We rent disinfection equipment to hospitals by the week. We need a self-driving robot that fills empty rooms and corridors with a dry disinfectant mist at night, and that survives careless hirers.

1. Volume is 300 a year. It is a middle-priced product.
2. It carries 16 litres of dilute hypochlorous acid or hydrogen peroxide, and turns at least 2 litres an hour into mist that leaves floors dry.
3. The mist leaves in all directions, at least 1.1 m above the floor, to pass over beds.
4. It works 4.5 hours on a charge.
5. It is at most 600 mm across, for 750 mm doorways, and at most 1,450 mm high, to stand in our vans. Empty, it weighs at most 55 kg, so that two people can lift it.
6. It drives at 0.3 m/s, full or empty, over 7 degree ramps and 12 mm door sills.
7. It stands on such a ramp with the power off. Staff can still wheel away a dead robot.
8. It finds its own way, stops short of people, furniture and stairs, and stops when touched around its foot. It has an emergency stop button.
9. A 50 N push from any side, 1 m above the floor, does not overturn it.
10. It charges on our docks. These have three sprung contacts with 15 mm of travel, 183, 160 and 137 mm above the floor: plus, minus and detect, 10 A. Robots park within 50 mm sideways.
11. It is wiped down with disinfectant daily. Spilt liquid must not reach the electrics.
12. Trolleys will hit it. Panels below 300 mm can be changed from outside with hand tools. Hirers can drain it without opening it.
13. The maker is a small sheet-metal and plastics shop. It can pay for simple forming tools and one or two small injection moulds, but no large ones, and assembles by hand.

# The design

**What the night's work demands**

The robot weighs an estimated 48.4 kg empty and 64.4 kg full, or 632 N. On a 7 degree ramp, gravity pulls with 632 × sin 7° = 77 N, and 2% rolling resistance adds 13 N. On 140 mm tyres that is 90 × 0.07 / 2 = 3.1 N m a wheel to climb, and 77 × 0.07 / 2 = 2.7 N m to stand.

The liquid is a quarter of the full weight, so whatever presses the tyres down must follow the load.

**Choices that fix the layout**

| Question | Chosen | Alternative | Why it loses |
|---|---|---|---|
| Making mist | Four ultrasonic atomizers, 30 W and 0.65 l/h each | Boiling | 2 l/h takes about 1.4 kW; the battery holds 1 kWh |
| Tank | Above the base | In the base | Between the rockers (256 mm) and under a 180 mm deck, 16 litres need 347 mm of length, so battery and boards would go above, among the wet parts |
| Tyre load | Rockers, loaded by weight | Sprung drive wheels | Springs set for 55% of the empty weight (261 N) give only 41% when full |
| Drive | Hub motors | Gearmotors along the axle | One 120 mm long, inboard of the tyre, reaches x = 73; the battery begins at 85 |
| Lidar | In a gap 248 to 288 mm up | On the housing, over 750 mm | The scan would pass over chairs and low trolleys |

From the floor up come the running gear with the battery in its middle, the electronics shelf, the lidar gap, the tank in a square housing, and a pipe with a four-way head.

**Keeping grip with 16 litres more or less**

Each side has a rocker that carries a drive wheel and a front caster. Two rear casters are fixed to the frame. The rocker's pivot lies 55 mm ahead of the tyre's contact and 99 mm behind that of the trailing caster, so the tyre takes 99/154 = 64% of the pivot's load. A pivot midway would give it half. Overall the tyres carry about 55% of the weight (an estimate), and climbing needs 90/350 = 0.26 of friction.

The price is a frame that nods forward easily. About 36 N at the top of the housing lifts the empty robot's rear casters (an estimate). Preloaded springs resist from 3 degrees on, and two rubber feet 23 mm above the floor land after 23/185, or 7 degrees.

**Wheel, motor and brake**

0.3 m/s is 41 rpm, slow enough for direct drive. The bought motor gives 5 N m rated and 9 peak against 3.1. Its spring-applied brake gives 4 N m against 2.7, and has a latching hand release, after which the robot rolls with about 13 N.

Two 6002 bearings straddle the tyre's middle. The fixed axle is 15 mm steel with a 9 mm bore for the leads. On level floor, at the rocker's face, it sees 175 N × 47 mm / 288 mm³ = 29 MPa. Only 1.5 mm of wall remains under its clamping flat, so the clamp screws are limited to 3 N m and need thread locker. Whether the wall bears their 4 × 3 / (0.2 × 0.006) = 10,000 N must be worked out.

**From liquid to dry mist**

A pump lifts liquid into a tray under the tank's lid, where a weir holds 40 mm over the atomizer discs. A fan blows air through a duct into the tank above the liquid. Fountains strike a splash guard, and the fog turns round its rim into the 75 mm pipe. The head's arms rise 14 degrees, so condensate runs home. Wetted pieces are mainly PP, HDPE, PVC, fluororubber, titanium and 316 steel. Hypochlorous acid can pit 316, so its screws must pass a soak test or give way to titanium.

**Making 300 a year without large injection moulds**

| Pieces | Material | Process and what it asks |
|---|---|---|
| Base plate, shelf | 5 and 3 mm steel S235 | Laser cut; flat, all features through |
| Decks | 3 mm aluminium 5052 | Laser cut, powder coated |
| Posts | Aluminium 6061 | Turned, tapped at both ends |
| Brackets | 2 mm steel S235 | Laser cut, bent; clinch nuts |
| Rocker beam, yoke | Aluminium 6061 | Sawn and milled; bores reamed |
| Caster arm | 8 mm steel S235 | Laser cut; turned over for the left side |
| Axle; wheel drum and cover | Steel C45; aluminium 6061 | Turned; axle seats ground |
| Skirt, drum halves | 3 mm ABS | Cut flat, bent hot; one curvature only |
| Shoulder, housing | ABS | Vacuum formed; 1.5 and 1 degree of draft |
| Tank | HDPE | Rotationally moulded; even wall, round corners |
| Lid; tray and drip pan | PP | Routed; vacuum formed |
| Head halves | PVC | Injection moulded, the only two injection moulds; split along the arms |
| Contact block | PA12 | Powder printed |

Motors, brakes, casters, battery, servo driver, computer, lidar, sonars, pump, fan and atomizers are bought.

**Touch, stairs and stopping**

A switching rubber edge leads the light rings by 5 mm. The brakes give 2 × 4 / 0.07 = 114 N, or 1.8 m/s², so the robot needs 25 mm to stop from 0.3 m/s, and down the ramp, with 114 − 77 = 37 N left, 78 mm. Lidar and three sonars therefore slow it to 0.08 m/s near obstacles. What they overlook is struck at full speed, so the rubber edge acts on the servo driver's quick stop, which is set to brake with the motors too: 2 × (4 + 5) / 0.07 = 257 N would stop it in 16 mm down the ramp, but would lift the rear casters, by how much must be tested, and shift 257 × 86/154 = 144 N from the tyres to the front casters. With 0.64 × 632 − 144 = 260 N left, the tyres need friction of 1.0, so the quick stop must be set lower, to the grip measured, and the rubber made deeper to suit. The rubber must yield for the whole stop, to be tested as well; 600 mm allows it 33 mm more all round, and the charging strips must move out with it and yield as well, as the dock's 15 mm of travel keeps them close behind its front. Three floor sensors look ahead of the wheels. None looks behind, so reversing is allowed only over floor just driven. People may step there, so a sonar and floor sensors must be added behind; their places among the rear casters and their inputs on the control board have yet to be worked out. Nothing looks out above the lidar gap either: lidar and sonars, at 273 and 220 mm, pass under beds and table tops, which the housing or pipe then strikes. A forward sensor for the full height must be added too. The stop button has two contacts, and either one cuts drive power and closes the brakes.

**Wires and hoses past the wet part**

Motor leads leave through the axles. One loom climbs through the lidar gap in a sealed gland, with a drip loop below it. A pan under tank, duct and pump drains through the base plate. The drain cock sits in the lidar gap at the rear, and its barb takes a hose to a bucket.

**Building and repairing**

The rockers are built complete and bolted to the base plate. Battery, shelf, skirt, middle deck, lidar and base cover follow, then the upper deck. The tank is assembled and leak tested aside, then strapped down. Drums, shoulder, housing and top panel close the robot, and the pipe pushes into an O-ring.

A drum half comes off with 4 screws in front or 7 behind. The skirt drops downward, but a drum must come off first to reach its plugs, and the robot must be lifted clear of it. The base cover comes off only after the upper deck, as the posts pass through it. Nobody may reach under a lifted robot, so the skirt must be split, edge and light included, to draw off sideways, with seams that the base plate backs and an edge that switches right across them. So must the base cover, through its openings; its seams have to be tested for leaks. The top panel is held by magnets, and the tank's lid lifts out through the opening below it.

**Check against the brief**

| Need | Verdict |
|---|---|
| 300 a year, middle price | Processes suit the volume; not costed |
| 16 litres, 2 l/h | 16 litres met, at 235 mm depth; 2 l/h to be tested: the atomizers are rated at 2.6 l/h, but what guard, pipe and head catch runs back |
| Dry floors | To be tested |
| Mist above 1.1 m, all round | Met: four nozzles at about 1.27 m; spread to be tested |
| 4.5 hours | To be tested when new: 1,024 Wh / 220 W = 4.65 h is 3% over, on an estimated draw. Missed with age: 80% capacity gives 3.7 h, so a 50 Ah pack must replace it: 1,280 Wh × 0.8 / 220 W = 4.65 h, for about 2 kg more and room to be worked out; the draw must be measured first, as above 227 W even that pack is too small |
| 600 × 1,450 mm, 55 kg | Size met: 534 × 1,285 mm; weight met by estimate, 48.4 kg, to be weighed again with the larger pack, which makes it about 51 kg, the deeper rubber and the added sensors |
| 0.3 m/s, 7 degree ramp | Met on torque: 3.1 of 5 N m; grip at the ramp's foot, where the tyres lose load, to be tested |
| 12 mm sill | To be tested with a run-up. Missed from rest: a tyre against the edge needs friction of tan 34° = 0.68, so the robot must back off and come again |
| Stand unpowered; wheel away | Met: 2.7 of 4 N m; hand releases |
| Obstacles and stairs | Finding its way, and stopping ahead of stairs and of what stands on the floor, to be tested; missed for beds and table tops, which the sensors look under; missed behind: no floor sensor or sonar at the rear, and posts and hoses hide part of the lidar's view there |
| Stop on touch | To be tested from 0.08 m/s: with the motors' help and enough grip, braking takes 0.8 of the rubber's 5 mm on level floor and 0.08² × 64.4 / (2 × (257 − 77)) = 1.1 mm down the ramp, where the brakes alone would take 5.6 mm, and the delay of switch and brake comes on top; missed from 0.3 m/s, where braking takes 16 mm or more down the ramp |
| Emergency stop | Met: either contact closes the brakes, which stop the full robot in 25 mm on level floor and 78 mm down the ramp, plus their delay |
| 50 N at 1 m | Forward met: the empty robot nods onto its rubber feet, and overturns only at about 475 N × 0.21 m / 1 m = 100 N; other sides, and the pipe's joint to the tank lid, which takes this push, to be tested |
| Dock | Sideways met: strips reach 62 mm to each side. In depth to be tested: 50 mm off centre they lie 12 mm behind the front of the rubber edge, which leaves 3 mm of the contacts' travel |
| Wiping, spills | Seals, a raised collar and a drip pan; to be tested |
| Low panels, draining | Draining and drums met; skirt missed, as the robot must be lifted; missed for the base cover, which needs the upper deck off |

Two more weak spots: beside the wheels the base plate is cut away, so nothing backs the skirt there against trolleys, and a removable bar must bridge each well; and a 3 mm gap between filter holder and fan lets part of the air slip round the filter, which is only a lint guard, so a foam strip must close it.

None of the changes asked for above is in the model that follows. I hold its release until the stop on touch, the front and rear sensors, the skirt, the base cover and the battery are changed.

design.py (build123d, millimetres) builds the pieces and their assembly, and ends with product, the parts list, where each made piece names the folder of its shop programs. Its other words: bodies: what moves as one, the first standing still; joins: how the copies of a body hold; joints: a tree, each at 0 in the pose drawn; holds_by: the pair that keeps a setting, or hand, or load; stops: copies that meet at the end of a range; followers: pushed along until they touch; rolls: how it runs on the floor; springs: their two ends; order: each copy with the way it comes from, and how far; show: about six seconds of the product at work; comes_out: pulls right out; along: threaded on before the wire is fixed; carries: the load of its use; yearly: how many are made in a year; spec: the ratings, loads, sizes and flows of such a product; drives: what moves each axis; tools: tool points with their payload; harnesses: wires and cables with their ends, holds and runs, cut to length. Part 1 of 5:

FILE: design.py
"""Hospital dry-mist disinfection robot: a round two-wheel base under a 16 litre ultrasonic fogger. It drives toward +y."""
import math
from functools import cache

from build123d import *


def sin(degrees):
    return math.sin(math.radians(degrees))


def cos(degrees):
    return math.cos(math.radians(degrees))


def tan(degrees):
    return math.tan(math.radians(degrees))


def polar(r, degrees):
    return (r * cos(degrees), r * sin(degrees))


def pair(x, y):
    return [(x, y), (-x, y)]


def four(x, y, about=(0, 0)):
    return [(about[0] + sx * x, about[1] + sy * y) for sy in (1, -1) for sx in (1, -1)]


def shifted(points, by):
    return [(x + by[0], y + by[1]) for x, y in points]


# ---- Standard holes, by thread size
CLEAR = {3: 3.4, 4: 4.5, 5: 5.5, 6: 6.6}  # ISO 273 medium
CLINCH_HOLE = {3: 4.2, 4: 5.4, 5: 6.4, 6: 8.7}
STANDOFF_HOLE = {3: 4.2, 4: 7.1}
RIVET_NUT_D, RIVET_NUT_L, RIVET_NUT_THREAD = 6, 15, 12
LEAD_IN, EDGE_BREAK = 0.5, 0.3

# ---- Base shells
BASE_R, WALL = 260, 3
SKIRT_Z, DRUM_Z, DRUM_TOP = 52, 115, 248
SEAM = 0.1  # degrees left open at each end of a drum half
RING_T, RING_H, LOWER_RING_Z, UPPER_RING_Z = 2, 14, 108, 340
RING_LEAD_D, LOWER_LEAD_ANGLE, UPPER_LEAD_ANGLE, BUMPER_LEAD_ANGLE = 8, 346, 300, 90  # the bumper's lead rises midway between the tip feet
BUMPER_T, BUMPER_LIP, BUMPER_ZS = 7, 3, (-8, 8)  # the dark rubber edge on the skirt's rim; it leads the light rings by 5 mm
SONAR_Z, SONAR_D, SONAR_HEAD, SONAR_THREAD = 220, 34, 14, 18
SONAR_SEAT_R = BASE_R + 1 - SONAR_HEAD
CONTACT_ZS, CONTACT_H, CONTACT_T, CONTACT_ARC = (137, 160, 183), 16, 3, 27.6
CONTACT_R = BASE_R - WALL - 0.3
STAY_ANGLES, STAY_SCREW_ZS = (32, 148, 212, 328), (136, 218)
SKIRT_ANGLES, SKIRT_HANGER_ANGLES = (49, 131), (74, 106, 229, 311)
REAR_ANGLES, REAR = (247, 293), 270
BASE_COVER_T, BASE_COVER_R = 2, 247
BASE_COVER_Z = DRUM_TOP - BASE_COVER_T
DRUM_RIM_W, DRUM_RIM_T, DRUM_RIM_ROUND, DRUM_RIM_PLAY = 18, 4, 3, 0.3  # the cover laps over the rim and sheds onto it
DRUM_RIM_Z = BASE_COVER_Z - DRUM_RIM_PLAY - DRUM_RIM_T

# ---- Shoulder and housing
BAND_Z, BAND_TOP, BAND_DRAFT = 288, 350, 1.5
SHOULDER_TOP, SHOULDER_RIM, SHOULDER_BEVEL, CORNER_ARC = 440, 3, 1.5, 10
LEDGE_Z, LEDGE_W = 420, 244
HOUSING_W, HOUSING_L, HOUSING_Z, HOUSING_TOP = 348, 358, 408, 750
HOUSING_DRAFT, HOUSING_PLAY, BROW_R, EDGE_R = 1, 0.8, 36, 18
SHOULDER_SCREW_ANGLES, SHOULDER_SCREW_Z = (35, 145, 215, 325), 395
STOP_Z, STOP_THREAD, STOP_TRAVEL = 380, 22, 4  # IEC 60947-5-1 D22 mounting hole
BUTTON_Z, BUTTON_THREAD = 317, 19
PANEL_HOLE_PLAY = 0.5
WINDOW_Z, WINDOW_W, WINDOW_H, WINDOW_LAP = 631, 18, 122, 7
CONTROL_Z, CONTROL_W, CONTROL_H, CONTROL_CUT = 488, 138, 86, (100, 72)
ACRYLIC_T, LAMP_RISE, LAMP_HOLE, POT_HOLE = 2, 31, 5.1, 7.5
KNOB_D, KNOB_H, KNOB_GAP, POT_SHAFT, POT_FLAT = 44, 14, 1, 6, 1.5
KNOB_RECESS, KNOB_BORE_DEPTH, KNOB_SCREW_Z, KNOB_THREAD_R = (16, 3), 11.5, 7, 12
KNOB_MARK = (9, 18, 1.5, 0.5)  # from and to radius, width, depth
VENT_Z, VENT_PITCH, VENT_ROWS, VENT_SLOT, VENT_COLUMN = 427, 6, 15, (42, 3), 51
VENT_BLANK_ROWS = (12, 13)  # of the middle column
VENTS = [(column * VENT_COLUMN, (row - VENT_ROWS // 2) * VENT_PITCH) for column in (-1, 0, 1) for row in range(VENT_ROWS) if column or row not in VENT_BLANK_ROWS]
GRILLE_Z = VENT_Z + VENT_ROWS // 2 * VENT_PITCH
GRILLE, GRILLE_PLAY, GRILLE_SCREWS = (184, 96), 0.3, pair(84, 0)
FILTER, FILTER_T, FILTER_FITTED, FILTER_WINDOW = (154, 90), 4, 3, (44, 84)
HOLDER, HOLDER_T, INSERT_D, INSERT_L = (200, 112), 6, 4, 5
TOP_W, TOP_FRONT, TOP_REAR_Z, TOP_CORNER, TOP_PLAY, FINGER_GAP = 280, 130, 700, 18, 0.5, 3
RIPPLE_RS, RIPPLE_BALL, RIPPLE_DEPTH = range(70, 127, 8), 6, 0.6
TOP_FRAME, TOP_FRAME_OPENING, TOP_FRAME_OPENING_Y, TOP_FRAME_T, TOP_FRAME_CORNER = (298, 272), (214, 246), 5, 5, 8  # the tank's lid lifts out through it
TOP_PIPE_HOLE, TOP_FILLER_HOLE = 85, 74  # both leave the tank 4 mm to either side
MAGNETS, MAGNET_HOLE = four(128, 45), 10.1
ROUTER_R = 6

# ---- Pipe and head
PIPE_D, PIPE_WALL, PIPE_Z, PIPE_TOP = 75, 2.5, 702, 1211
PIPE_LEAD, PIPE_LEAD_ANGLE = 4, 15
COLLAR_D, COLLAR_NECK, COLLAR_RIM, COLLAR_H = 126, 84, 8, 31
HUB_D, HUB_H, HUB_BLEND, HUB_WALL, HUB_SOCKET, HUB_DRAFT = 83, 51, 15, 3.5, 16, 0.6
ARM_Z, ARM_RISE, HEAD_TURN = 28, 14, 45
ROOT_BLEND, THROAT_BLEND = 2, 3  # where the arms meet the hub, outside and inside
STUB_D, STUB_END, NOZZLE_D, NOZZLE_WALL, NOZZLE_FROM, NOZZLE_TO = 41, 78, 36, 2, 58, 182
CORD, GROOVE_DEPTH, GROOVE_W = 3, 2.65, 4.15  # O-ring, squeezed 12%
CEMENT_GAP, HEAD_TOP_SPAN, HEAD_BASE_SPAN = 0.05, 150.5, 160

# ---- Frame
FRAME_R, PLATE_R = 252, BASE_R - WALL - 0.5  # the base plate's rim backs the skirt behind the bumper
PLATE_Z, PLATE_T, DECK_T = 53, 5, 3
PLATE_TOP = PLATE_Z + PLATE_T
POST_D, LOWER_POST_H, UPPER_POST_H, SHELF_POST_H, POST_THREAD = 16, 180, 50, 100, 15
SHELF_Z = PLATE_TOP + SHELF_POST_H
SHELF_TOP = SHELF_Z + DECK_T
MID_Z = PLATE_TOP + LOWER_POST_H
MID_TOP = MID_Z + DECK_T
UPPER_Z = MID_TOP + UPPER_POST_H
UPPER_TOP = UPPER_Z + DECK_T
LOWER_POSTS, UPPER_POSTS, SHELF_POSTS = four(150, 140), four(150, 118), pair(165, 158) + pair(178, -140)
SHELF_WELL, SHELF_FRONT, SHELF_NOTCH = (224, 196), 240, (56, 28)
THIN, THICK = 2, 3  # sheet gauges; each is bent at an inside radius of one thickness
BRACKET_W, BRACKET_FOOT, BRACKET_HOLE, BRACKET_TIP = 20, 28, 20, 8
BRACKET_R = BASE_R - WALL - 0.2
BRACKET_RISE, SHORT_RISE = 32, 16
SKIRT_HANGER_W, SKIRT_HANGER_DROP = 14, SHELF_POST_H - BRACKET_RISE
SONAR_BRACKET_W, SONAR_FEET = 36, [(-BRACKET_HOLE, y) for y in (10, -10)]
COVER_STANDOFFS = [polar(222, angle) for angle in (0, 60, 120, 180, 232, 308)]

# ---- Hub motors, z outward from the middle of the tyre
TRACK, WHEEL_D, TYRE_W = 430, 140, 44
AXLE_Z = WHEEL_D / 2
AXLE_D, BEARING_D, BEARING_W = 15, 32, 9  # bearing 6002
BEARING_ZS = (-26, 18)
SEAT_SLIP, BORE_PRESS, STATOR_PRESS, SLIP = 0.012, 0.015, 0.03, 0.04  # bearings: g6 on the standing axle, N7 in the turning aluminium
SHIM_D, SHIM_T = 20, 1  # behind the outboard inner ring, chosen for 0 to 0.05 of end play: each bearing takes the thrust of one side
AXLE_END, AXLE_TIP, AXLE_BORE, AXLE_BORE_DEPTH, AXLE_CENTRE = -87, 26.5, 9, 78, 10
STATOR_SEAT, STATOR_PRESS_Z, AXLE_COLLAR, COLLAR_ZS = 19, 7, 23, (14, 16.5)
AXLE_FLAT, LEAD_SLOT, LEAD_SLOT_Z = 6, (16, 8), -7.5
KEY, KEY_Z, KEY_DEPTH = (10, 5), 8, 3  # DIN 6885 A 5x5x10
RIM_D, RIM_ZS, RIM_BOSS_D, RIM_BOSS_Z, RIM_RELIEF = 112, (-20, 24), 44, 31, 26
MAGNET_RING_D, MAGNET_RING_W, RIM_CAVITY = 98, 26, 90
STATOR_D, STATOR_W, AIR_GAP, POLES, TEETH = 85, 24, 0.5, 20, 24
SIDE_COVER_Z, SIDE_BOSS_Z, SIDE_BOSS_D, SIDE_FLATS, SEAL_D, SEAL_W = -25, -34, 36, 32, 24, 5
ENCODER_BORE, ENCODER_PILOT = 36, 2
RIM_SCREWS, RIM_THREAD = [polar(52.5, angle) for angle in range(30, 360, 60)], 9
BRAKE_D, BRAKE_TOP, BRAKE_DISC_ZS, BRAKE_SCREWS, BRAKE_THREAD = 76, -27, (-33, -30), [(0, 31), (0, -31)], 11
RELEASE_L, RELEASE_W, RELEASE_ZS, RELEASE_TIP, RELEASE_RING_D = 92, 10, (-33.5, -30.5), 17, 84
RELEASE_DROOP, RELEASE_THROW = 20, 10  # the brake's hand release: degrees below level with the brake armed, and on down to free it

# ---- Running gear
# On each side a rocker carries the drive wheel and a front caster; the two rear casters are rigid. All six wheels stay down, full or empty.
# The pivots put 55% of the weight on the drive wheels, and lie far enough ahead that the rear casters stay down when the brakes close.
CASTER_H, CASTER_WHEEL, CASTER_TRAIL, CASTER_PLATE, CASTER_PLATE_T, CASTER_HOLES = 105, 75, 20, 58, 2.5, four(23, 23)
FRONT_CASTER, REAR_CASTER = (65, 174), (65, -180)
ROCKER_X, PIVOT_Y, PIVOT_Z, PIVOT_D, ROCK = 148, 55, 86, 10, 8  # the foot of an 8 degree ramp takes 6 of the 8 degrees
BEAM_W, BEAM_YS, BEAM_STEP_Y, BEAM_STEP_Z = 40, (-40, 108), 38, 75
CLAMP_L, CLAMP_W, CAP_T, CLAMP_GAP, CLAMP_HOLES = 32, 50, 12, 0.4, four(8, 16)
BEAM_Z = AXLE_Z - AXLE_FLAT + CLAMP_GAP
FLAT_Z, FLAT_L = ROCKER_X - TRACK / 2, CLAMP_L + 0.2
BRAKE_Z = FLAT_Z + BEAM_W / 2
ARM_T, ARM_TAIL, ARM_WAIST, ARM_KNEE, ARM_SCREWS, ARM_THREAD = 8, -30, 80, 164, pair(10, BEAM_YS[1] - 8), 15
ARM_LOBE, LOBE_W, LOBE_END = 17, 24, -60  # the lobe carries the rear buffer
ARM_TOP = CASTER_H + ARM_T
BUSH_D, BUSH_L, BUSH_FLANGE = 12, 10, 1
YOKE, YOKE_FLOOR, YOKE_SPAN = (62, 40, 40), 10, BEAM_W + 2 * BUSH_FLANGE + 0.4
YOKE_Y = PIVOT_Y + 10  # the yoke stands ahead of its pin, clear of the brake
YOKE_HOLES, YOKE_DOWELS, DOWEL_D, DOWEL_L = four(14, 12), [(0, 14), (0, -14)], 5, 12
DOWEL_SEAT, DOWEL_HOLE = DOWEL_D - 0.02, DOWEL_D + 0.02  # tight in the plate, free in the yoke
DOWEL_SLOT = (DOWEL_D + 1, DOWEL_D + SLIP)  # it lies along the line of the dowels, and takes up the scatter of their distance
CLIP_GROOVE, CLIP_GROOVE_W, PIN_END = 8, 1.3, 5  # DIN 6799 size 8
CLIP_X = YOKE[0] / 2 + 0.5
BUFFER_D, BUFFER_H, BUFFER_STUD = 20, 30, 6
BUFFER_REACH = (SHELF_Z - PIVOT_Z - (ARM_TOP + BUFFER_H - PIVOT_Z) * cos(ROCK)) / sin(ROCK) - BUFFER_D / 2
ARM_BUFFERS = [(FRONT_CASTER[0], PIVOT_Y + BUFFER_REACH), (ROCKER_X - 25, PIVOT_Y - BUFFER_REACH)]  # at the rocker's two ends; they strike the shelf
# A captive spring hangs over each rocker, and its screw sets the gap under the shoe. Preloaded to 62 N, the two resist a nod with 9.6 N m
# from 3 degrees on; until then the rocker is free, so a front caster starts up a step while the drive wheel keeps its load.
SPRINGS, SPRING_D, SPRING_WIRE, SPRING_COILS, SPRING_FREE = pair(112, 126), 22, 2, 8, 60
SHOE_D, SHOE_NOSE, SHOE_T, SHOE_H, SPRING_PILOT, GUIDE_T, SHOE_TRAVEL, SHOE_GAP = 24, 12, 3.5, 18, 17.5, 2, 10, 4
SHOE_Z = ARM_TOP + SHOE_GAP
SPRING_L, GUIDE_H = SHELF_Z - GUIDE_T - SHOE_Z - SHOE_T, SHELF_Z - SHOE_Z - SHOE_H - SHOE_TRAVEL
TIP_FEET = pair(26, 240)  # they clear a 15 mm step and the foot of an 8 degree ramp, and catch a shoved robot after 7 degrees, 85 mm ahead of its casters
BRIDGE_SPAN, BRIDGE_W, BRIDGE_LEG_W, BRIDGE_T, BRIDGE_FOOT, BRIDGE_FEET = 250, 60, 38, 4, 30, four(148, 10)
SIDE_WELLS = [(179, -106, 78), (116, -47, 43)]  # for the tyre with the brake's release, and for the rocker: inner, rear and front edge
CASTER_WELL, FRONT_WELL_RUN = 119, 6  # a front caster moves ahead as it rises

# ---- Battery and electronics
BATTERY, BATTERY_Y, BATTERY_Z, BATTERY_PLAY = (170, 180, 150), -5, PLATE_Z, 1.5
HATCH, HATCH_BAR, HATCH_SCREWS = (180, 184), (212, 24), four(97, 80)
PAD_T, PAD_SQUEEZE = 6, 2
STRAP_W, STRAP_FOOT, STRAP_HOLE, STRAP_PAD_L = 20, 24, 15, 150
BATTERY_STRAP_SPAN = BATTERY[1] + 2 * BATTERY_PLAY
BOARD_T, BOARD_LIFT, BOARD_HOLE = 1.6, 10, 3.2
POWER_BOARD, POWER_AT, POWER_HOLES = (88, 170), (164, 15), four(39.5, 80.5) + pair(39.5, 8)
CONTROL_BOARD, CONTROL_AT, CONTROL_HOLES = (100, 64), (0, 168), four(45.5, 27.5)
MIST_BOARD, MIST_AT, MIST_HOLES = (76, 130), (186, 10), four(33.5, 60.5) + pair(33.5, 0)
DRIVER, DRIVER_AT, DRIVER_HOLES = (150, 80, 32), (0, -162), four(60, 45)
COMPUTER, COMPUTER_AT, COMPUTER_HOLES = (90, 120, 40), (-165, -5), four(38, 66)
CONVERTER, CONVERTER_AT, CONVERTER_HOLES = (74, 74, 32), (-188, 10), [(0, 43), (0, -43)]
EAR_T = 2
PLUGS = {"pluggable 5.08 3": (15.7, 15.4), "pluggable 5.08 2": (10.6, 15.4), **{f"JST XH {pins}": (2.7 + 2.5 * pins, 6.1) for pins in (2, 3, 4, 8)}}  # mouths of the sockets
DRIVER_SOCKETS = {"right phases": ("pluggable 5.08 3", 60, 29), "right encoder": ("JST XH 8", 34, 29), "right brake": ("JST XH 2", 64, -20),
                  "left phases": ("pluggable 5.08 3", -60, 29), "left encoder": ("JST XH 8", -34, 29), "left brake": ("JST XH 2", -64, -20),
                  "supply": ("pluggable 5.08 2", 62, 5), "bus": ("JST XH 3", -8, 29), "stop": ("JST XH 4", 10, 29)}
COMPUTER_SOCKETS = {"supply": ("pluggable 5.08 2", 30, 47), "serial": ("JST XH 3", 0, 47), "lidar": ("JST XH 4", -28, 47)}
LIDAR_Y, LIDAR_D, LIDAR_BASE, LIDAR_H = 185, 76, 20, 41
LIDAR_SCREWS, LIDAR_FEET = four(17, 17), [polar(46, angle) for angle in (30, 150, 270)]
LIDAR_PLATE_D, LIDAR_PLUG_HOLE, LIDAR_WELL = 104, 26, 60
CLIFFS, CLIFF_THREAD, CLIFF_L = [(0, 235), *pair(183, 148)], 12, 36  # they look down ahead of the casters and the drive wheels

# ---- Ways for the loom and hoses
DRAIN_ANGLE = 294
LOOM_AT, DRAIN_AT, DRIP_AT = (182, -102), polar(228, DRAIN_ANGLE), (-168, -88)
LOOM_HOLE, HOSE_HOLE, GROMMET_WALL = 30, 18, 2
LOOM_D, LOOM_THREAD, LOOM_THREAD_L, LOOM_GLAND_H, LOOM_NUT_H = 8, 20, 9, 21, 2.8
POST_SEAL_HOLE, LIDAR_HOLE, LIDAR_COLLAR_W, LIDAR_COLLAR_H = POST_D + 2 * GROMMET_WALL, LIDAR_D + 2, 5, 5
RING_WAY, BUMPER_NOTCH = polar(232, LOWER_LEAD_ANGLE), 16
TIE_SLOT, TIE_PITCH = (8, 4), 9
SHELF_WAYS = [RING_WAY, DRIP_AT, *CLIFFS[1:]]
PLATE_TIES = {"right motor": (102, -58, -90), "left motor": (-102, -58, -90), "right brake": (134, -84, -170), "left brake": (-134, -84, -10)}  # x, y and heading of the bundle
SHELF_TIES = {"right motor": (100, -120, -90), "left motor": (-100, -120, -90), "right brake": (118, -122, -90), "left brake": (-118, -122, -90),
              "drive": (138, -108, -110), "right cliff": (118, 192, 160), "left cliff": (-118, 192, 20),
              "link": (102, 146, 155), "right sonar": (204, 116, 150), "left sonar": (-205, 100, 55), "charge": (108, 174, 135), "drip loop": (200, -90, 34),
              "computer": (70, 114, 180), "computer end": (-70, 114, 180), "serial": (-100, 148, -150), "lidar": (-98, 172, -145)}
DECK_TIES = {"right": (150, 150, 100), "front right": (60, 192, 180), "front left": (-60, 192, 180), "left": (-150, 150, -100), "pump": (100, -148, -165)}

# ---- Tank and mist unit
TANK, TANK_Y, TANK_Z, TANK_WALL, TANK_R = (300, 246, 334), 19, 364, 4, 12
WAIST_Z, WAIST_W, WAIST_DEPTH = 160, 16, 5
TANK_TOP, TANK_REAR = TANK_Z + TANK[2], TANK_Y - TANK[1] / 2
TANK_MOUTH, LID, LID_T, GASKET_T, GASKET_SQUEEZE = (172, 178), (208, 214), 8, 4, 1
LID_Z, SPACER_D = TANK_TOP + GASKET_T - GASKET_SQUEEZE, 7
LID_TOP = LID_Z + LID_T
LID_SCREWS = four(95, 98, (0, TANK_Y)) + four(95, 33, (0, TANK_Y)) + four(32, 98, (0, TANK_Y))
PAN, PAN_TONGUES, PAN_H, PAN_DRAFT = (380, 248), (200, 372), 14, 5
PAN_T, FORMED_T, FORMED_R = 2.1, 2, 6  # what forming leaves of the pan's 2.4 mm sheet and of the tray's 4 mm
CRADLE_SPAN, CRADLE_L, CRADLE_FOOT, CRADLE_FEET, CRADLE_TAB = 214, 240, 26, four(125, 80), (140, 40)
CHOCK, CHOCK_PLAY, PAN_BOSS_D, PAN_BOSS_H = (10, 100, 20), 1.5, 15, 22
TANK_STRAP_X, TANK_STRAP_SPAN, SIDE_PAD_Z = 118, TANK[1] + 2 * (PAD_T - PAD_SQUEEZE), 612
TANK_STRAP_TOP = TANK_TOP + PAD_T - PAD_SQUEEZE + THIN
HOUSING_POST_Y, HOUSING_POST_D = 95, 12
HOUSING_POSTS = four(TANK_STRAP_X, HOUSING_POST_Y, (0, TANK_Y))
TOP_FRAME_Z = HOUSING_TOP - WALL - TOP_FRAME_T
HOUSING_POST_H = TOP_FRAME_Z - TANK_STRAP_TOP
MIST_TRAY, MIST_TRAY_H, MIST_TRAY_DRAFT, MIST_TRAY_FLANGE = (116, 114), 80, 3, (164, 124)
HANGERS, HANGER_D, HANGER_H, ROD_THREAD, WASHER_T = four(72, 48), 12, 62, 12, 1.5
MIST_TRAY_Z = LID_Z - HANGER_H - MIST_TRAY_H
ATOMIZERS, ATOMIZER_D, ATOMIZER_H = four(24, 24), 42, 26
WEIR_D, WEIR_XS, WEIR_HEAD = 12, (-30, 0, 30), 38  # the weir holds 40 mm over the discs
VALVE_THREAD, GLAND_THREAD, ELBOW_THREAD, FLOAT_THREAD = 12, 16, 10, 10
GLAND_AT, FLOAT_AT, TRAY_FLOAT_AT, FILLER_AT, SUCTION_AT, FEED_AT = (72, 0), (0, 85), (44, -44), (56, 85), (-72, 85), (-47, -47)
VALVE_LEAD_HOLE = 8
SOCKET_D, SOCKET_FLANGE, SOCKET_FLANGE_T, SOCKET_TOP, SOCKET_SEAT, SOCKET_SEAL_Z = 88, 98, 6, 745, 4, 735
SOCKET_Z, PIPE_PLAY = LID_TOP, 0.4
FILLER_D, FILLER_THREAD, FILLER_PITCH, FILLER_THREAD_L, FILLER_RELIEF = 66, 58, 2, 10, 6
FILLER_BORE, FILLER_SPIGOT, FILLER_LEDGE, FILLER_H = 42, 47, 14, HOUSING_TOP - WALL - LID_TOP
FULL_Z = 603  # 16 litres
BAFFLE, BAFFLE_Y = (100, 4, 40), -66
GUARD_D, GUARD_NECK, GUARD_T, GUARD_Z = 96, 60, 4, 676
DIP_D, DIP_WALL, DIP_L = 6, 1, 335
DUCT, DUCT_WALL, DUCT_Y, DUCT_TOP, DUCT_END_T, DUCT_FOOT_L = (100, 28), 3, -127, 686, 5, 130
DUCT_Z, DUCT_FEET, WEEP_D = TANK_Z + PAN_BOSS_H + DUCT_END_T, pair(58, 0), 8
AIR_XS, AIR_Z, AIR_D, AIR_WALL, AIR_L, AIR_SEAL_D = (26.5, -26.5), 659, 40, 2, 28, 46
FAN, FAN_T, FAN_BORE, FAN_HOLES = 80, 25, 76, four(35.75, 35.75)  # 80 mm fan, holes on a 71.5 square
G_HALF, G_HALF_PITCH, G_HALF_HOLE = 20.96, 1.814, 21.5  # ISO 228 G1/2
OUTLET_X, OUTLET_Z, DRIP_THREAD = 82, TANK_Z + 30, 12
PUMP, PUMP_Z, PUMP_HOLES, PUMP_PORTS, PUMP_PORT_H = (66, 40, 42), 630, pair(39, 0), pair(11, 0), 56  # its ports lie above the liquid, so no hose can siphon


# ---- Middle lines (x, z) of the bent pieces
def hat_line(span, height, t, foot):
    """A hat that stands on z = 0, span wide and height high inside."""
    x = (span + t) / 2
    return [(-x - foot, t / 2), (-x, t / 2), (-x, height + t / 2), (x, height + t / 2), (x, t / 2), (x + foot, t / 2)]


def angle_line(height, foot=BRACKET_FOOT):
    return [(-foot, THIN / 2), (-THIN / 2, THIN / 2), (-THIN / 2, height)]


STAY_LINE = angle_line(LOWER_POST_H - THIN / 2) + [(-BRACKET_FOOT, LOWER_POST_H - THIN / 2)]
SONAR_LINE = angle_line(SONAR_Z - SHELF_TOP + 16)
SKIRT_HANGER_LINE = angle_line(SKIRT_HANGER_DROP + BRACKET_TIP)
BRIDGE_LINE = hat_line(BRIDGE_SPAN, CASTER_H - PLATE_TOP, BRIDGE_T, BRIDGE_FOOT)
BATTERY_STRAP_LINE = hat_line(BATTERY_STRAP_SPAN, BATTERY_Z + BATTERY[2] + PAD_T - PAD_SQUEEZE - PLATE_TOP, THIN, STRAP_FOOT)
CRADLE_LINE = hat_line(CRADLE_SPAN, TANK_Z - PAN_T - THICK - UPPER_TOP, THICK, CRADLE_FOOT)
TANK_STRAP_LINE = hat_line(TANK_STRAP_SPAN, TANK_STRAP_TOP - THIN - UPPER_TOP, THIN, STRAP_FOOT)


def wall_y(z):
    """How far the front and rear faces of the housing stand from the middle at a height."""
    return HOUSING_L / 2 - (z - HOUSING_Z) * tan(HOUSING_DRAFT)


TOP_LINE = [(TOP_PLAY - TOP_FRONT, -WALL / 2), (wall_y(HOUSING_TOP) - WALL / 2, -WALL / 2),
            (wall_y(TOP_REAR_Z + FINGER_GAP) - WALL / 2, TOP_REAR_Z + FINGER_GAP - HOUSING_TOP)]


def strap_feet(span):
    return pair(span / 2 + THIN / 2 + STRAP_HOLE, 0)


# ---- Half sections (r, z) of the turned pieces
def axle_outline(stock=0):
    """stock: what the lathe leaves on the ground seats. The stator slides until its slot has found the key."""
    shank, seat, guide, hub = (d / 2 + stock for d in (AXLE_D - SLIP, AXLE_D - SEAT_SLIP, STATOR_SEAT - SLIP, STATOR_SEAT + STATOR_PRESS))
    inner, outer, c = BEARING_ZS[0] + BEARING_W, BEARING_ZS[1] - SHIM_T, LEAD_IN + stock
    return [(shank - c, AXLE_END), (shank, AXLE_END + c), (shank, BEARING_ZS[0] - 1), (seat, BEARING_ZS[0]), (seat, inner), (guide - c, inner), (guide, inner + c),
            (guide, STATOR_PRESS_Z - 1), (hub, STATOR_PRESS_Z), (hub, COLLAR_ZS[0]), (AXLE_COLLAR / 2, COLLAR_ZS[0]), (AXLE_COLLAR / 2, COLLAR_ZS[1]),
            (STATOR_SEAT / 2, COLLAR_ZS[1]), (STATOR_SEAT / 2, outer), (seat, outer), (seat, AXLE_TIP - c), (seat - c, AXLE_TIP)]


SEAT_R, RING_SEAT_R = (BEARING_D - BORE_PRESS) / 2, MAGNET_RING_D / 2 + 0.03
SPIGOT_R, SPIGOT_Z = RING_SEAT_R - 0.03, BEARING_ZS[0] + BEARING_W
RIM_OUTSIDE = [(RIM_D / 2 - LEAD_IN, RIM_ZS[0]), (RIM_D / 2, RIM_ZS[0] + LEAD_IN), (RIM_D / 2, RIM_ZS[1] - 1), (RIM_D / 2 - 1, RIM_ZS[1]),
               (RIM_BOSS_D / 2 + 4, RIM_ZS[1]), (RIM_BOSS_D / 2 - 3, RIM_BOSS_Z)]
RIM_INSIDE = [(RING_SEAT_R + LEAD_IN, RIM_ZS[0]), (RING_SEAT_R, RIM_ZS[0] + LEAD_IN), (RING_SEAT_R, MAGNET_RING_W / 2), (RIM_CAVITY / 2, MAGNET_RING_W / 2),
              (RIM_CAVITY / 2, BEARING_ZS[1]), (SEAT_R + LEAD_IN, BEARING_ZS[1]), (SEAT_R, BEARING_ZS[1] + LEAD_IN), (SEAT_R, BEARING_ZS[1] + BEARING_W), (RIM_RELIEF / 2, BEARING_ZS[1] + BEARING_W)]
RIM_FLOOR = BEARING_ZS[1] + BEARING_W + 1
PILOT_R, PILOT_Z = (ENCODER_BORE - SLIP) / 2, SPIGOT_Z + ENCODER_PILOT
SIDE_OUTSIDE = [(SIDE_BOSS_D / 2 - LEAD_IN, SIDE_BOSS_Z), (SIDE_BOSS_D / 2, SIDE_BOSS_Z + LEAD_IN), (SIDE_BOSS_D / 2, SIDE_COVER_Z), (RIM_D / 2 - LEAD_IN, SIDE_COVER_Z),
                (RIM_D / 2, SIDE_COVER_Z + LEAD_IN), (RIM_D / 2, RIM_ZS[0]), (SPIGOT_R, RIM_ZS[0]), (SPIGOT_R, SPIGOT_Z - LEAD_IN), (SPIGOT_R - LEAD_IN, SPIGOT_Z),
                (PILOT_R, SPIGOT_Z), (PILOT_R, PILOT_Z)]
SIDE_INSIDE = [(SEAT_R + LEAD_IN, PILOT_Z), (SEAT_R, PILOT_Z - LEAD_IN), (SEAT_R, BEARING_ZS[0]), (SEAL_D / 2, BEARING_ZS[0]), (SEAL_D / 2, SIDE_BOSS_Z)]
PIPE_FIT_R = (PIPE_D + PIPE_PLAY) / 2
SOCKET_ZS = (PIPE_Z - SOCKET_SEAT - SOCKET_Z, SOCKET_TOP - SOCKET_Z)
SOCKET_OUTSIDE = [(SOCKET_D / 2 - 1, SOCKET_ZS[0]), (SOCKET_D / 2, SOCKET_ZS[0] + 1), (SOCKET_D / 2, 0), (SOCKET_FLANGE / 2, 0), (SOCKET_FLANGE / 2, SOCKET_FLANGE_T),
                  (SOCKET_D / 2, SOCKET_FLANGE_T), (SOCKET_D / 2, SOCKET_ZS[1] - 1), (SOCKET_D / 2 - 1, SOCKET_ZS[1])]
SOCKET_INSIDE = [(PIPE_FIT_R + 1, SOCKET_ZS[1]), (PIPE_FIT_R, SOCKET_ZS[1] - 2), (PIPE_FIT_R, PIPE_Z - SOCKET_Z), (PIPE_D / 2 - 3, PIPE_Z - SOCKET_Z), (PIPE_D / 2 - 3, SOCKET_ZS[0])]
COLLAR_OUTSIDE = [(COLLAR_D / 2, 0), (COLLAR_D / 2, COLLAR_RIM), (COLLAR_NECK / 2, COLLAR_H)]
COLLAR_BLEND, KNOB_BLEND = 6, 3
SHOE_OUTSIDE = [(SHOE_NOSE / 2, 0), (SHOE_D / 2, SHOE_T / 2), (SHOE_D / 2, SHOE_T), (SPRING_PILOT / 2, SHOE_T), (SPRING_PILOT / 2, SHOE_H - 1), (SPRING_PILOT / 2 - 1, SHOE_H)]
GUIDE_OUTSIDE = [(SHOE_D / 2, 0), (SHOE_D / 2, GUIDE_T), (SPRING_PILOT / 2, GUIDE_T), (SPRING_PILOT / 2, GUIDE_H - 1), (SPRING_PILOT / 2 - 1, GUIDE_H)]
GUIDE_BORE = 6.2
FILLER_OUTSIDE = [(FILLER_SPIGOT / 2, -LID_T / 2), (FILLER_SPIGOT / 2, 0), (FILLER_D / 2, 0), (FILLER_D / 2, FILLER_H)]


# ======== Features
CUT = Mode.SUBTRACT
STANDING = (Align.CENTER, Align.CENTER, Align.MIN)
OVER = Rot(180, 0, 0)


def outline(points, plane=Plane.XZ):
    with BuildSketch(plane) as sketch:
        with BuildLine():
            Polyline(*points, close=True)
        make_face()
    return sketch.sketch


def strip(line, t, radius=None):
    """The section of a sheet t thick that is bent along a middle line."""
    with BuildSketch(Plane.XZ) as sketch:
        with BuildLine():
            FilletPolyline(*line, radius=(radius or t) + t / 2)
        trace(line_width=t)
    return sketch.sketch


def rounds(d, z0, z1, at=((0, 0),), mode=Mode.ADD):
    with Locations(*[(x, y, z0) for x, y in at]):
        Cylinder(d / 2, z1 - z0, align=STANDING, mode=mode)


def blocks(w, l, z0, z1, at=((0, 0),), mode=Mode.ADD):
    with Locations(*[(x, y, z0) for x, y in at]):
        Box(w, l, z1 - z0, align=STANDING, mode=mode)


def frustum(corners):
    """A drafted box, from a corner of its bottom and of its top."""
    (x0, y0, z0), (x1, y1, z1) = corners
    extrude(outline([(x0, z0), (x1, z1), (-x1, z1), (-x0, z0)]), y0 + y1, both=True)
    extrude(outline([(y0, z0), (y1, z1), (-y1, z1), (-y0, z0)], Plane.YZ), x0 + x1, both=True, mode=Mode.INTERSECT)


def holes(d, at):
    with Locations(*at):
        Circle(d / 2, mode=CUT)


def tie_bridges(ties):
    with Locations(*[Location((x, y), heading) for x, y, heading in ties.values()]):
        with GridLocations(0, TIE_PITCH, 1, 2):
            SlotOverall(*TIE_SLOT, mode=CUT)


PITCH = {3: 0.5, 4: 0.7, 5: 0.8, 6: 1}


def tap_drill_depth(size, depth):
    return depth + 3 * PITCH[size]


def drilled(d, depth):
    """A blind hole along -z that ends in the drill's point."""
    with BuildPart() as hole:
        revolve(outline([(0, 0), (d / 2, 0), (d / 2, -depth), (0, -depth - 0.3 * d)]), Axis.Z)
    return hole.part


def tapped(size, depth):
    """A blind thread along -z, with its tap drill."""
    core = drilled(size - PITCH[size], tap_drill_depth(size, depth))
    with BuildPart() as hole:
        add(core)
        rounds(size, -depth, 0)
    return hole.part


def facing(point, way, x_dir=None):
    """A place whose z points along way; its x lies level unless given."""
    return Location(Plane(point, x_dir=x_dir or Vector(0, 0, 1).cross(Vector(way)), z_dir=way))


def radial(r, degrees, z):
    return facing((*polar(r, degrees), z), (*polar(1, degrees), 0))


def on_wall(side, z):
    """A place on the housing's front (1) or rear (-1) face."""
    return facing((0, side * wall_y(z), z), (0, side * cos(HOUSING_DRAFT), sin(HOUSING_DRAFT)))


# ======== Skin
@cache
def housing_body(inset=0, bottom=HOUSING_Z):
    with BuildPart() as body:
        frustum([(wall_y(z) - inset + (HOUSING_W - HOUSING_L) / 2, wall_y(z) - inset, z) for z in (bottom, HOUSING_TOP - inset)])
        fillet(body.edges().group_by(Axis.Z)[-1].filter_by(Axis.X), BROW_R - inset)
        fillet([edge for edge in body.edges() if abs(edge.center().X) > HOUSING_W / 4 and edge.center().Z > bottom + 1], EDGE_R - inset)
    return body.part


def band_r(z):
    return BASE_R - (z - UPPER_RING_Z) * tan(BAND_DRAFT)


def round_section(r, z):
    marks = [corner + side * CORNER_ARC / 2 for corner in range(45, 406, 90) for side in (-1, 1)][:-1]
    return Wire([Edge.make_three_point_arc(*[(*polar(r, angle), z) for angle in (a, (a + b) / 2, b)]) for a, b in zip(marks, marks[1:])])


def square_section(grow, z):
    x, y = HOUSING_W / 2 - EDGE_R, HOUSING_L / 2 - EDGE_R
    corners = [[(*point, z) for point in shifted([polar(EDGE_R + grow, 90 * k + angle) for angle in (0, 45, 90)], centre)]
               for k, centre in enumerate([(x, y), (-x, y), (-x, -y), (x, -y)])]
    return Wire([edge for a, b in zip(corners, corners[1:] + corners[:1]) for edge in (Edge.make_three_point_arc(*a), Edge.make_line(a[2], b[0]))])


@cache
def shoulder_body(inset=0, bottom=BAND_Z):
    """A round band that blends into the square of the housing, with a ledge front and rear."""
    sections = [round_section(band_r(bottom) - inset, bottom), round_section(band_r(BAND_TOP) - inset, BAND_TOP - inset * tan(15))]
    if inset:
        sections += [square_section(SHOULDER_RIM - inset * tan(25), SHOULDER_TOP - inset)]
    else:
        sections += [square_section(SHOULDER_RIM + SHOULDER_BEVEL, SHOULDER_TOP - SHOULDER_BEVEL), square_section(SHOULDER_RIM - LEAD_IN, SHOULDER_TOP)]
    x, z, rise = LEDGE_W / 2 + inset * tan(22.5), LEDGE_Z - inset, 2 * (SHOULDER_TOP - LEDGE_Z)
    with BuildPart() as body:
        add(Solid.make_loft(sections, ruled=True))
        extrude(outline([(x, z), (x + rise, z + rise), (-x - rise, z + rise), (-x, z)]), BASE_R, both=True, mode=CUT)
    return body.part


@cache
def on_shoulder(degrees, z):
    """The place on the shoulder's outside at a bearing and height."""
    way = Vector(*polar(1, degrees), 0)
    point, normal = max(shoulder_body().find_intersection_points(Axis((0, 0, z), way)), key=lambda hit: hit[0].dot(way))
    return facing(point, normal)


SHOULDER_SCREWS = [on_shoulder(angle, SHOULDER_SCREW_Z) for angle in SHOULDER_SCREW_ANGLES]
STOP_AT, BUTTON_AT = on_shoulder(REAR, STOP_Z), on_shoulder(REAR, BUTTON_Z)
SHOULDER_HOLES = [*[(place, CLEAR[4]) for place in SHOULDER_SCREWS], (STOP_AT, STOP_THREAD + PANEL_HOLE_PLAY),
                  (BUTTON_AT, BUTTON_THREAD + PANEL_HOLE_PLAY), (on_shoulder(UPPER_LEAD_ANGLE, UPPER_RING_Z), RING_LEAD_D)]
SHOULDER_OPENING = (HOUSING_W + 2 * HOUSING_PLAY, HOUSING_L + 2 * HOUSING_PLAY, EDGE_R + HOUSING_PLAY)
CONTROL_FACE, WINDOW_FACE, GRILLE_FACE = on_wall(1, CONTROL_Z), on_wall(1, WINDOW_Z), on_wall(-1, GRILLE_Z)


def make_shoulder():
    outside, inside = shoulder_body(), shoulder_body(WALL, BAND_Z - 10)
    with BuildPart() as shoulder:
        add(outside)
        add(inside, mode=CUT)
        with BuildSketch(Plane.XY.offset(HOUSING_Z)):
            RectangleRounded(*SHOULDER_OPENING)
        extrude(amount=SHOULDER_TOP, mode=CUT)
        for place, d in SHOULDER_HOLES:
            with Locations(place):
                Cylinder(d / 2, 4 * WALL, mode=CUT)
    return shoulder.part


def make_housing():
    outside, inside = housing_body(), housing_body(WALL, HOUSING_Z - 10)
    with BuildPart() as housing:
        add(outside)
        add(inside, mode=CUT)
        with BuildSketch(Plane.XY.offset(TOP_REAR_Z)):  # the top panel's opening runs out over the rear brow
            with Locations((0, TOP_FRONT - HOUSING_L / 2)):
                RectangleRounded(TOP_W, HOUSING_L, TOP_CORNER)
        extrude(amount=HOUSING_TOP, mode=CUT)
        with BuildSketch(Plane(WINDOW_FACE)):
            SlotOverall(WINDOW_H, WINDOW_W, rotation=90)
        extrude(amount=2 * WALL, both=True, mode=CUT)
        with BuildSketch(Plane(CONTROL_FACE)):
            RectangleRounded(*CONTROL_CUT, ROUTER_R)
        extrude(amount=2 * WALL, both=True, mode=CUT)
        with BuildSketch(Plane(GRILLE_FACE)):
            RectangleRounded(*GRILLE, ROUTER_R)
        extrude(amount=2 * WALL, both=True, mode=CUT)
    return housing.part


def make_top_panel():
    """x runs rearward. Ripples ring the collar."""
    width = TOP_W - 2 * TOP_PLAY
    with BuildPart() as panel:
        extrude(strip(TOP_LINE, WALL, BROW_R - WALL), width / 2, both=True)
        fillet(panel.edges().filter_by(Axis.Z).group_by(Axis.X)[0], TOP_CORNER)
        rounds(TOP_PIPE_HOLE, -WALL, 0, mode=CUT)
        rounds(TOP_FILLER_HOLE, -WALL, 0, [(-FILLER_AT[1], FILLER_AT[0])], CUT)  # the flush filler cap
        with Locations((0, 0, RIPPLE_BALL / 2 - RIPPLE_DEPTH)):
            for r in RIPPLE_RS:
                Torus(r, RIPPLE_BALL / 2, mode=CUT)
    return panel.part


def make_top_frame():
    with BuildPart() as frame:
        with BuildSketch():
            RectangleRounded(*TOP_FRAME, TOP_FRAME_CORNER)
            with Locations((0, TOP_FRAME_OPENING_Y)):
                RectangleRounded(*TOP_FRAME_OPENING, TOP_FRAME_CORNER, mode=CUT)
            holes(MAGNET_HOLE, MAGNETS)
        extrude(amount=TOP_FRAME_T)
        with Locations(*[(x, y, TOP_FRAME_T) for x, y in HOUSING_POSTS]):
            CounterSinkHole(CLEAR[4] / 2, COUNTERSINK / 2, counter_sink_angle=90)
    return frame.part


COUNTERSINK = 9  # ISO 10642 M4
# Openings of the round shells: bearing, height, diameter
SONAR_HOLE = SONAR_D + 1
STAY_HOLES = [(angle, z, CLEAR[4]) for angle in STAY_ANGLES for z in STAY_SCREW_ZS]
REAR_HOLES = [(angle, MID_Z - BRACKET_RISE, CLEAR[4]) for angle in REAR_ANGLES] + [(REAR, MID_Z - SHORT_RISE, CLEAR[4])]
FRONT_DRUM_HOLES = STAY_HOLES[:4] + [(angle, SONAR_Z, SONAR_HOLE) for angle in (0, 90, 180)]
REAR_DRUM_HOLES = STAY_HOLES[4:] + REAR_HOLES + [(angle, SONAR_Z, SONAR_HOLE) for angle in (180, 360)]
SKIRT_HOLES = [(angle, PLATE_TOP + BRACKET_RISE, CLEAR[4]) for angle in SKIRT_ANGLES + SKIRT_HANGER_ANGLES] + [(LOWER_LEAD_ANGLE, LOWER_RING_Z, RING_LEAD_D)]
CONTACT_SLOT_ARC, CONTACT_SLOT_H = CONTACT_ARC + 0.5, CONTACT_H + 0.6


def hoop_section(r0, r1, z0, z1, degrees):
    return outline([(r0, z0), (r1, z0), (r1, z1), (r0, z1)], Plane.XZ.rotated((0, 0, degrees)))


def pierce(openings, foot):
    for angle, z, d in openings:
        with Locations(radial(BASE_R, angle, z - foot)):
            Cylinder(d / 2, 4 * WALL, mode=CUT)


def make_front_drum():
    with BuildPart() as drum:
        revolve(hoop_section(BASE_R - WALL, BASE_R, 0, DRUM_RIM_Z - DRUM_Z, SEAM), Axis.Z, 180 - 2 * SEAM)
        pierce(FRONT_DRUM_HOLES, DRUM_Z)
        for z in CONTACT_ZS:
            low = z - DRUM_Z - CONTACT_SLOT_H / 2
            revolve(hoop_section(BASE_R - 2 * WALL, BASE_R + WALL, low, low + CONTACT_SLOT_H, 90 - CONTACT_SLOT_ARC / 2), Axis.Z, CONTACT_SLOT_ARC, mode=CUT)
    return drum.part


def make_rear_drum():
    with BuildPart() as drum:
        revolve(hoop_section(BASE_R - WALL, BASE_R, 0, DRUM_RIM_Z - DRUM_Z, 180 + SEAM), Axis.Z, 180 - 2 * SEAM)
        pierce(REAR_DRUM_HOLES, DRUM_Z)
    return drum.part

def make_drum_rim():
    with BuildPart() as piece:
        revolve(hoop_section(BASE_R - DRUM_RIM_W, BASE_R, 0, DRUM_RIM_T, SEAM), Axis.Z, 180 - 2 * SEAM)
        fillet(piece.edges().group_by(Axis.Z)[-1].sort_by(SortBy.LENGTH)[-1], DRUM_RIM_ROUND)
    return piece.part


def make_skirt():
    with BuildPart() as skirt:
        revolve(hoop_section(BASE_R - WALL, BASE_R, 0, DRUM_Z - SKIRT_Z, 0), Axis.Z)
        pierce(SKIRT_HOLES, SKIRT_Z)
    return skirt.part


def make_base_cover():
    """Fog and wiping wet it, so each opening has a seal, a gland or a collar."""
    with BuildPart() as cover:
        with BuildSketch():
            Circle(BASE_COVER_R)
            holes(LIDAR_HOLE, [(0, LIDAR_Y)])
            holes(POST_SEAL_HOLE, UPPER_POSTS)
            holes(CLEAR[4], COVER_STANDOFFS)
            holes(LOOM_THREAD + PANEL_HOLE_PLAY, [LOOM_AT])
            holes(HOSE_HOLE, [DRIP_AT])
        extrude(amount=BASE_COVER_T)
    return cover.part


def make_lidar_collar():
    return tube(LIDAR_HOLE + 2 * LIDAR_COLLAR_W, LIDAR_COLLAR_W, LIDAR_COLLAR_H)


def make_window():
    with BuildPart() as window:
        with BuildSketch():
            SlotOverall(WINDOW_H + 2 * WINDOW_LAP, WINDOW_W + 2 * WINDOW_LAP, rotation=90)
        extrude(amount=ACRYLIC_T)
    return window.part


def make_control_panel():
    with BuildPart() as panel:
        with BuildSketch():
            RectangleRounded(CONTROL_W, CONTROL_H, 3)
            holes(POT_HOLE, [(0, 0)])
            holes(LAMP_HOLE, [(0, LAMP_RISE)])
        extrude(amount=ACRYLIC_T)
    return panel.part


def make_knob():
    start, end, width, depth = KNOB_MARK
    with BuildPart() as knob:
        rounds(KNOB_D, 0, KNOB_H)
        fillet(knob.edges().sort_by(Axis.Z)[-1], KNOB_BLEND)
        rounds(KNOB_RECESS[0], 0, KNOB_RECESS[1], mode=CUT)
        rounds(POT_SHAFT, 0, KNOB_BORE_DEPTH, mode=CUT)
        with Locations(facing((0, 0, KNOB_SCREW_Z), (0, -1, 0))):  # set screw from below
            rounds(3, 0, KNOB_THREAD_R, mode=CUT)
            rounds(CLEAR[3], KNOB_THREAD_R, KNOB_D, mode=CUT)
        with BuildSketch(Plane.XY.offset(KNOB_H)):  # pointer
            with Locations((0, (start + end) / 2)):
                SlotCenterToCenter(end - start, width, rotation=90)
        extrude(amount=-depth, mode=CUT)
    return knob.part


def make_grille():
    """It lies flush in the housing. With its two screws out, it and the filter mat come off from outside."""
    with BuildPart() as grille:
        with BuildSketch():
            RectangleRounded(*[size - 2 * GRILLE_PLAY for size in GRILLE], ROUTER_R - GRILLE_PLAY)
            with Locations(*VENTS):
                SlotOverall(*VENT_SLOT, mode=CUT)
            holes(CLEAR[3], GRILLE_SCREWS)
        extrude(amount=WALL)
    return grille.part


def make_filter_holder():
    """Cemented behind the grille's opening; the mat lies in its pocket."""
    with BuildPart() as holder:
        with BuildSketch():
            RectangleRounded(*HOLDER, ROUTER_R)
            with GridLocations(VENT_COLUMN, 0, 3, 1):
                RectangleRounded(*FILTER_WINDOW, 3, mode=CUT)
            holes(INSERT_D, GRILLE_SCREWS)
        extrude(amount=HOLDER_T)
        with BuildSketch(Plane.XY.offset(HOLDER_T)):
            RectangleRounded(*FILTER, ROUTER_R)
        extrude(amount=-FILTER_FITTED, mode=CUT)
    return holder.part


def make_air_filter():
    with BuildPart() as mat:
        with BuildSketch():
            RectangleRounded(*FILTER, ROUTER_R)
        extrude(amount=FILTER_T)
    return mat.part


def make_collar():
    """It lies loose on the top panel and follows the pipe."""
    with BuildPart() as collar:
        revolve(outline([*COLLAR_OUTSIDE, (PIPE_FIT_R, COLLAR_H), (PIPE_FIT_R, 0)]), Axis.Z)
        fillet(collar.edges().filter_by(GeomType.CIRCLE).group_by(Axis.Z)[1], COLLAR_BLEND)
    return collar.part


def tube(d, wall, length):
    with BuildPart() as piece:
        with BuildSketch():
            Circle(d / 2)
            Circle(d / 2 - wall, mode=CUT)
        extrude(amount=length)
    return piece.part


PIPE_TIP_R = PIPE_D / 2 - PIPE_LEAD * tan(PIPE_LEAD_ANGLE)


def make_mist_pipe():
    bore, length = PIPE_D / 2 - PIPE_WALL, PIPE_TOP - PIPE_Z
    with BuildPart() as pipe:
        revolve(outline([(bore, 0), (PIPE_TIP_R, 0), (PIPE_D / 2, PIPE_LEAD), (PIPE_D / 2, length), (bore, length)]), Axis.Z)
    return pipe.part


ARMS = [facing((0, 0, ARM_Z), (*polar(cos(ARM_RISE), angle), sin(ARM_RISE))) for angle in range(0, 360, 90)]


def domed(points):
    """Half the hub's section: the points lead up to its belt, an arc on to its top."""
    belt, crown = (HUB_D / 2, HUB_H - HUB_BLEND), (HUB_D / 2 - HUB_BLEND, HUB_H)
    with BuildSketch(Plane.XZ) as section:
        with BuildLine():
            Polyline(crown, (0, crown[1]), *points, belt)
            RadiusArc(belt, crown, -HUB_BLEND)
        make_face()
    return section.sketch


def hub_core():
    """The room in the hub: a socket for the pipe, its stop, and the dome."""
    fit, stop, roof, slope = PIPE_D / 2 + CEMENT_GAP, PIPE_D / 2 - 0.7, HUB_H - HUB_WALL, tan(HUB_DRAFT)
    with BuildPart() as core:
        with BuildSketch(Plane.XZ) as section:
            with BuildLine():
                Polyline((0, 0), (fit + HUB_SOCKET * slope, 0), (fit, HUB_SOCKET), (stop, HUB_SOCKET), (HUB_D / 2 - HUB_WALL, roof), (0, roof), close=True)
            make_face()
            fillet(section.vertices().sort_by(Axis.X)[-1], HUB_BLEND - HUB_WALL)
        revolve(axis=Axis.Z)
    return core.part


def arm_core(end=STUB_END):
    """The room in one arm: the tapered passage, and a socket for the nozzle."""
    fit, passage, root, slope = NOZZLE_D / 2 + CEMENT_GAP, NOZZLE_D / 2 - 1, 10, tan(HUB_DRAFT)
    with BuildPart() as core:
        revolve(outline([(0, root), (passage, root), (fit, NOZZLE_FROM), (fit + (end - NOZZLE_FROM) * slope, end), (0, end)]), Axis.Z)
    return core.part


def head_core(end=STUB_END):
    """The room in the whole head, with a rounded throat into each arm."""
    hub, arm = hub_core(), arm_core(end)
    with BuildPart() as core:
        add(hub)
        with Locations(*ARMS):
            add(arm)
        fillet(core.edges(Select.NEW), THROAT_BLEND)
    return core.part


def head_body():
    with BuildPart() as body:
        revolve(domed([(0, 0), (HUB_D / 2 - (HUB_H - HUB_BLEND) * tan(HUB_DRAFT), 0)]), Axis.Z)
        with Locations(*ARMS):
            rounds(STUB_D, 12, STUB_END)
        fillet(body.edges(Select.NEW), ROOT_BLEND)
    return body.part


def above_seam(size=220):
    """All that lies above the axes of the four arms."""
    with BuildPart() as room:
        Box(size, size, size)
        for arm in ARMS:
            split(bisect_by=Plane(arm * Rot(-90, 0, 0)))
    return room.part


def head_half(mode, span):
    """A five-way pipe fitting of two shells. Its arms slope back to the pipe, so that condensate runs home."""
    body, core, upper = head_body(), head_core(), above_seam()
    with BuildPart() as head:
        add(body)
        add(core, mode=CUT)
        add(upper, mode=mode)  # a cemented seam in place of four slanted slides
        Box(span, span, span, mode=Mode.INTERSECT)  # a land for the gate at each tip
    return head.part


def make_head_top():
    return head_half(Mode.INTERSECT, HEAD_TOP_SPAN)


def make_head_base():
    return head_half(CUT, HEAD_BASE_SPAN)


def make_nozzle():
    return tube(NOZZLE_D, NOZZLE_WALL, NOZZLE_TO - NOZZLE_FROM)


def make_contact_strip():
    with BuildPart() as contact:
        revolve(hoop_section(CONTACT_R, CONTACT_R + CONTACT_T, -CONTACT_H / 2, CONTACT_H / 2, 90 - CONTACT_ARC / 2), Axis.Z, CONTACT_ARC)
        with Locations(radial(CONTACT_R, 90, 0)):
            Cylinder(STUD_D / 2, 4 * CONTACT_T, mode=CUT)
    return contact.part


STUD_D, BLOCK_W, BLOCK_BACK, BLOCK_FOOT_T, BLOCK_FEET = 4, 124, 243, 5, pair(42, 222)


def make_contact_block():
    """The insulator behind the charging strips; it also carries the front sonar. z = 0 on the shelf."""
    low, high = CONTACT_ZS[0] - CONTACT_H / 2 - 3 - SHELF_TOP, CONTACT_ZS[-1] + CONTACT_H / 2 + 3 - SHELF_TOP
    foot_x, foot_y = BLOCK_FEET[0]
    with BuildPart() as block:
        blocks(BLOCK_W, 20, low, high, [(0, BLOCK_BACK + 10)])
        rounds(2 * CONTACT_R, low, high, mode=Mode.INTERSECT)
        blocks(36, 12, low + 3, high - 3, pair(28, BLOCK_BACK), mode=CUT)
        blocks(SONAR_BRACKET_W, SONAR_SEAT_R - BLOCK_BACK, high, SONAR_LINE[-1][1], [(0, (SONAR_SEAT_R + BLOCK_BACK) / 2)])
        blocks(22, 36, 0, BLOCK_FOOT_T, pair(foot_x + 2, foot_y + 10))
        for x in (foot_x + 11, -foot_x - 11):
            extrude(outline([(foot_y - 8, BLOCK_FOOT_T), (BLOCK_BACK, BLOCK_FOOT_T), (BLOCK_BACK, high)], Plane.YZ.offset(x)), 2, both=True)
        rounds(CLEAR[4], 0, BLOCK_FOOT_T, BLOCK_FEET, CUT)
        for z, d in [(z, CLEAR[4]) for z in CONTACT_ZS] + [(SONAR_Z, SONAR_THREAD + PANEL_HOLE_PLAY)]:
            with Locations(radial(BLOCK_BACK, 90, z - SHELF_TOP)):
                rounds(d, 0, 20, mode=CUT)
    return block.part


# ======== Frame
def bracket_holes(angles):
    return [polar(BRACKET_R - BRACKET_HOLE, angle) for angle in angles]


def both_sides(points, x, y):
    return [point for centre in pair(x, y) for point in shifted(points, centre)]


YOKE_SCREWS, DOWELS = both_sides(YOKE_HOLES, ROCKER_X, YOKE_Y), both_sides(YOKE_DOWELS, ROCKER_X, YOKE_Y)
BRIDGE_SCREWS = shifted(BRIDGE_FEET, (0, REAR_CASTER[1]))
BATTERY_STRAP_SCREWS = [(0, BATTERY_Y + reach) for reach, _ in strap_feet(BATTERY_STRAP_SPAN)]
SONAR_SCREWS = [(side * (SONAR_SEAT_R + x), y) for side in (1, -1) for x, y in SONAR_FEET]
UNIT_SCREWS = shifted(DRIVER_HOLES, DRIVER_AT) + shifted(COMPUTER_HOLES, COMPUTER_AT)
SHELF_STANDOFFS = shifted(POWER_HOLES, POWER_AT) + shifted(CONTROL_HOLES, CONTROL_AT)
TANK_STRAP_SCREWS = four(TANK_STRAP_X, strap_feet(TANK_STRAP_SPAN)[0][0], (0, TANK_Y))
DECK_M5 = shifted(CRADLE_FEET, (0, TANK_Y)) + TANK_STRAP_SCREWS
DECK_UNIT_SCREWS, DUCT_SCREWS = shifted(CONVERTER_HOLES, CONVERTER_AT), shifted(DUCT_FEET, (0, DUCT_Y))

# The shoulder bracket's tab leans with the shoulder; its screw lies TAB_RUN above the knee.
TAB_W, TAB_RUN, TAB_GAP = 14, 11, 0.7
SHOULDER_FOOT, SHOULDER_FOOT_HOLES = 40, (BRACKET_HOLE, 32)
TAB_LEAN = math.degrees(math.asin(Plane(SHOULDER_SCREWS[0]).z_dir.Z))
TAB_Z = (SHOULDER_SCREWS[0] * Pos(0, 0, -WALL - TAB_GAP - THIN / 2)).position.Z - UPPER_TOP
TAB_X = -THIN / 2 - TAB_RUN * sin(TAB_LEAN)
SHOULDER_LINE = angle_line(TAB_Z - TAB_RUN * cos(TAB_LEAN), SHOULDER_FOOT) + [(TAB_X - BRACKET_TIP * sin(TAB_LEAN), TAB_Z + BRACKET_TIP * cos(TAB_LEAN))]
TAB = facing((TAB_X, 0, TAB_Z), (cos(TAB_LEAN), 0, sin(TAB_LEAN)))
SHOULDER_BRACKETS = [screw * Pos(0, 0, -WALL - TAB_GAP - THIN / 2) * TAB.inverse() for screw in SHOULDER_SCREWS]
SHOULDER_FEET = [tuple((place * Pos(-reach, 0, 0)).position)[:2] for place in SHOULDER_BRACKETS for reach in SHOULDER_FOOT_HOLES]
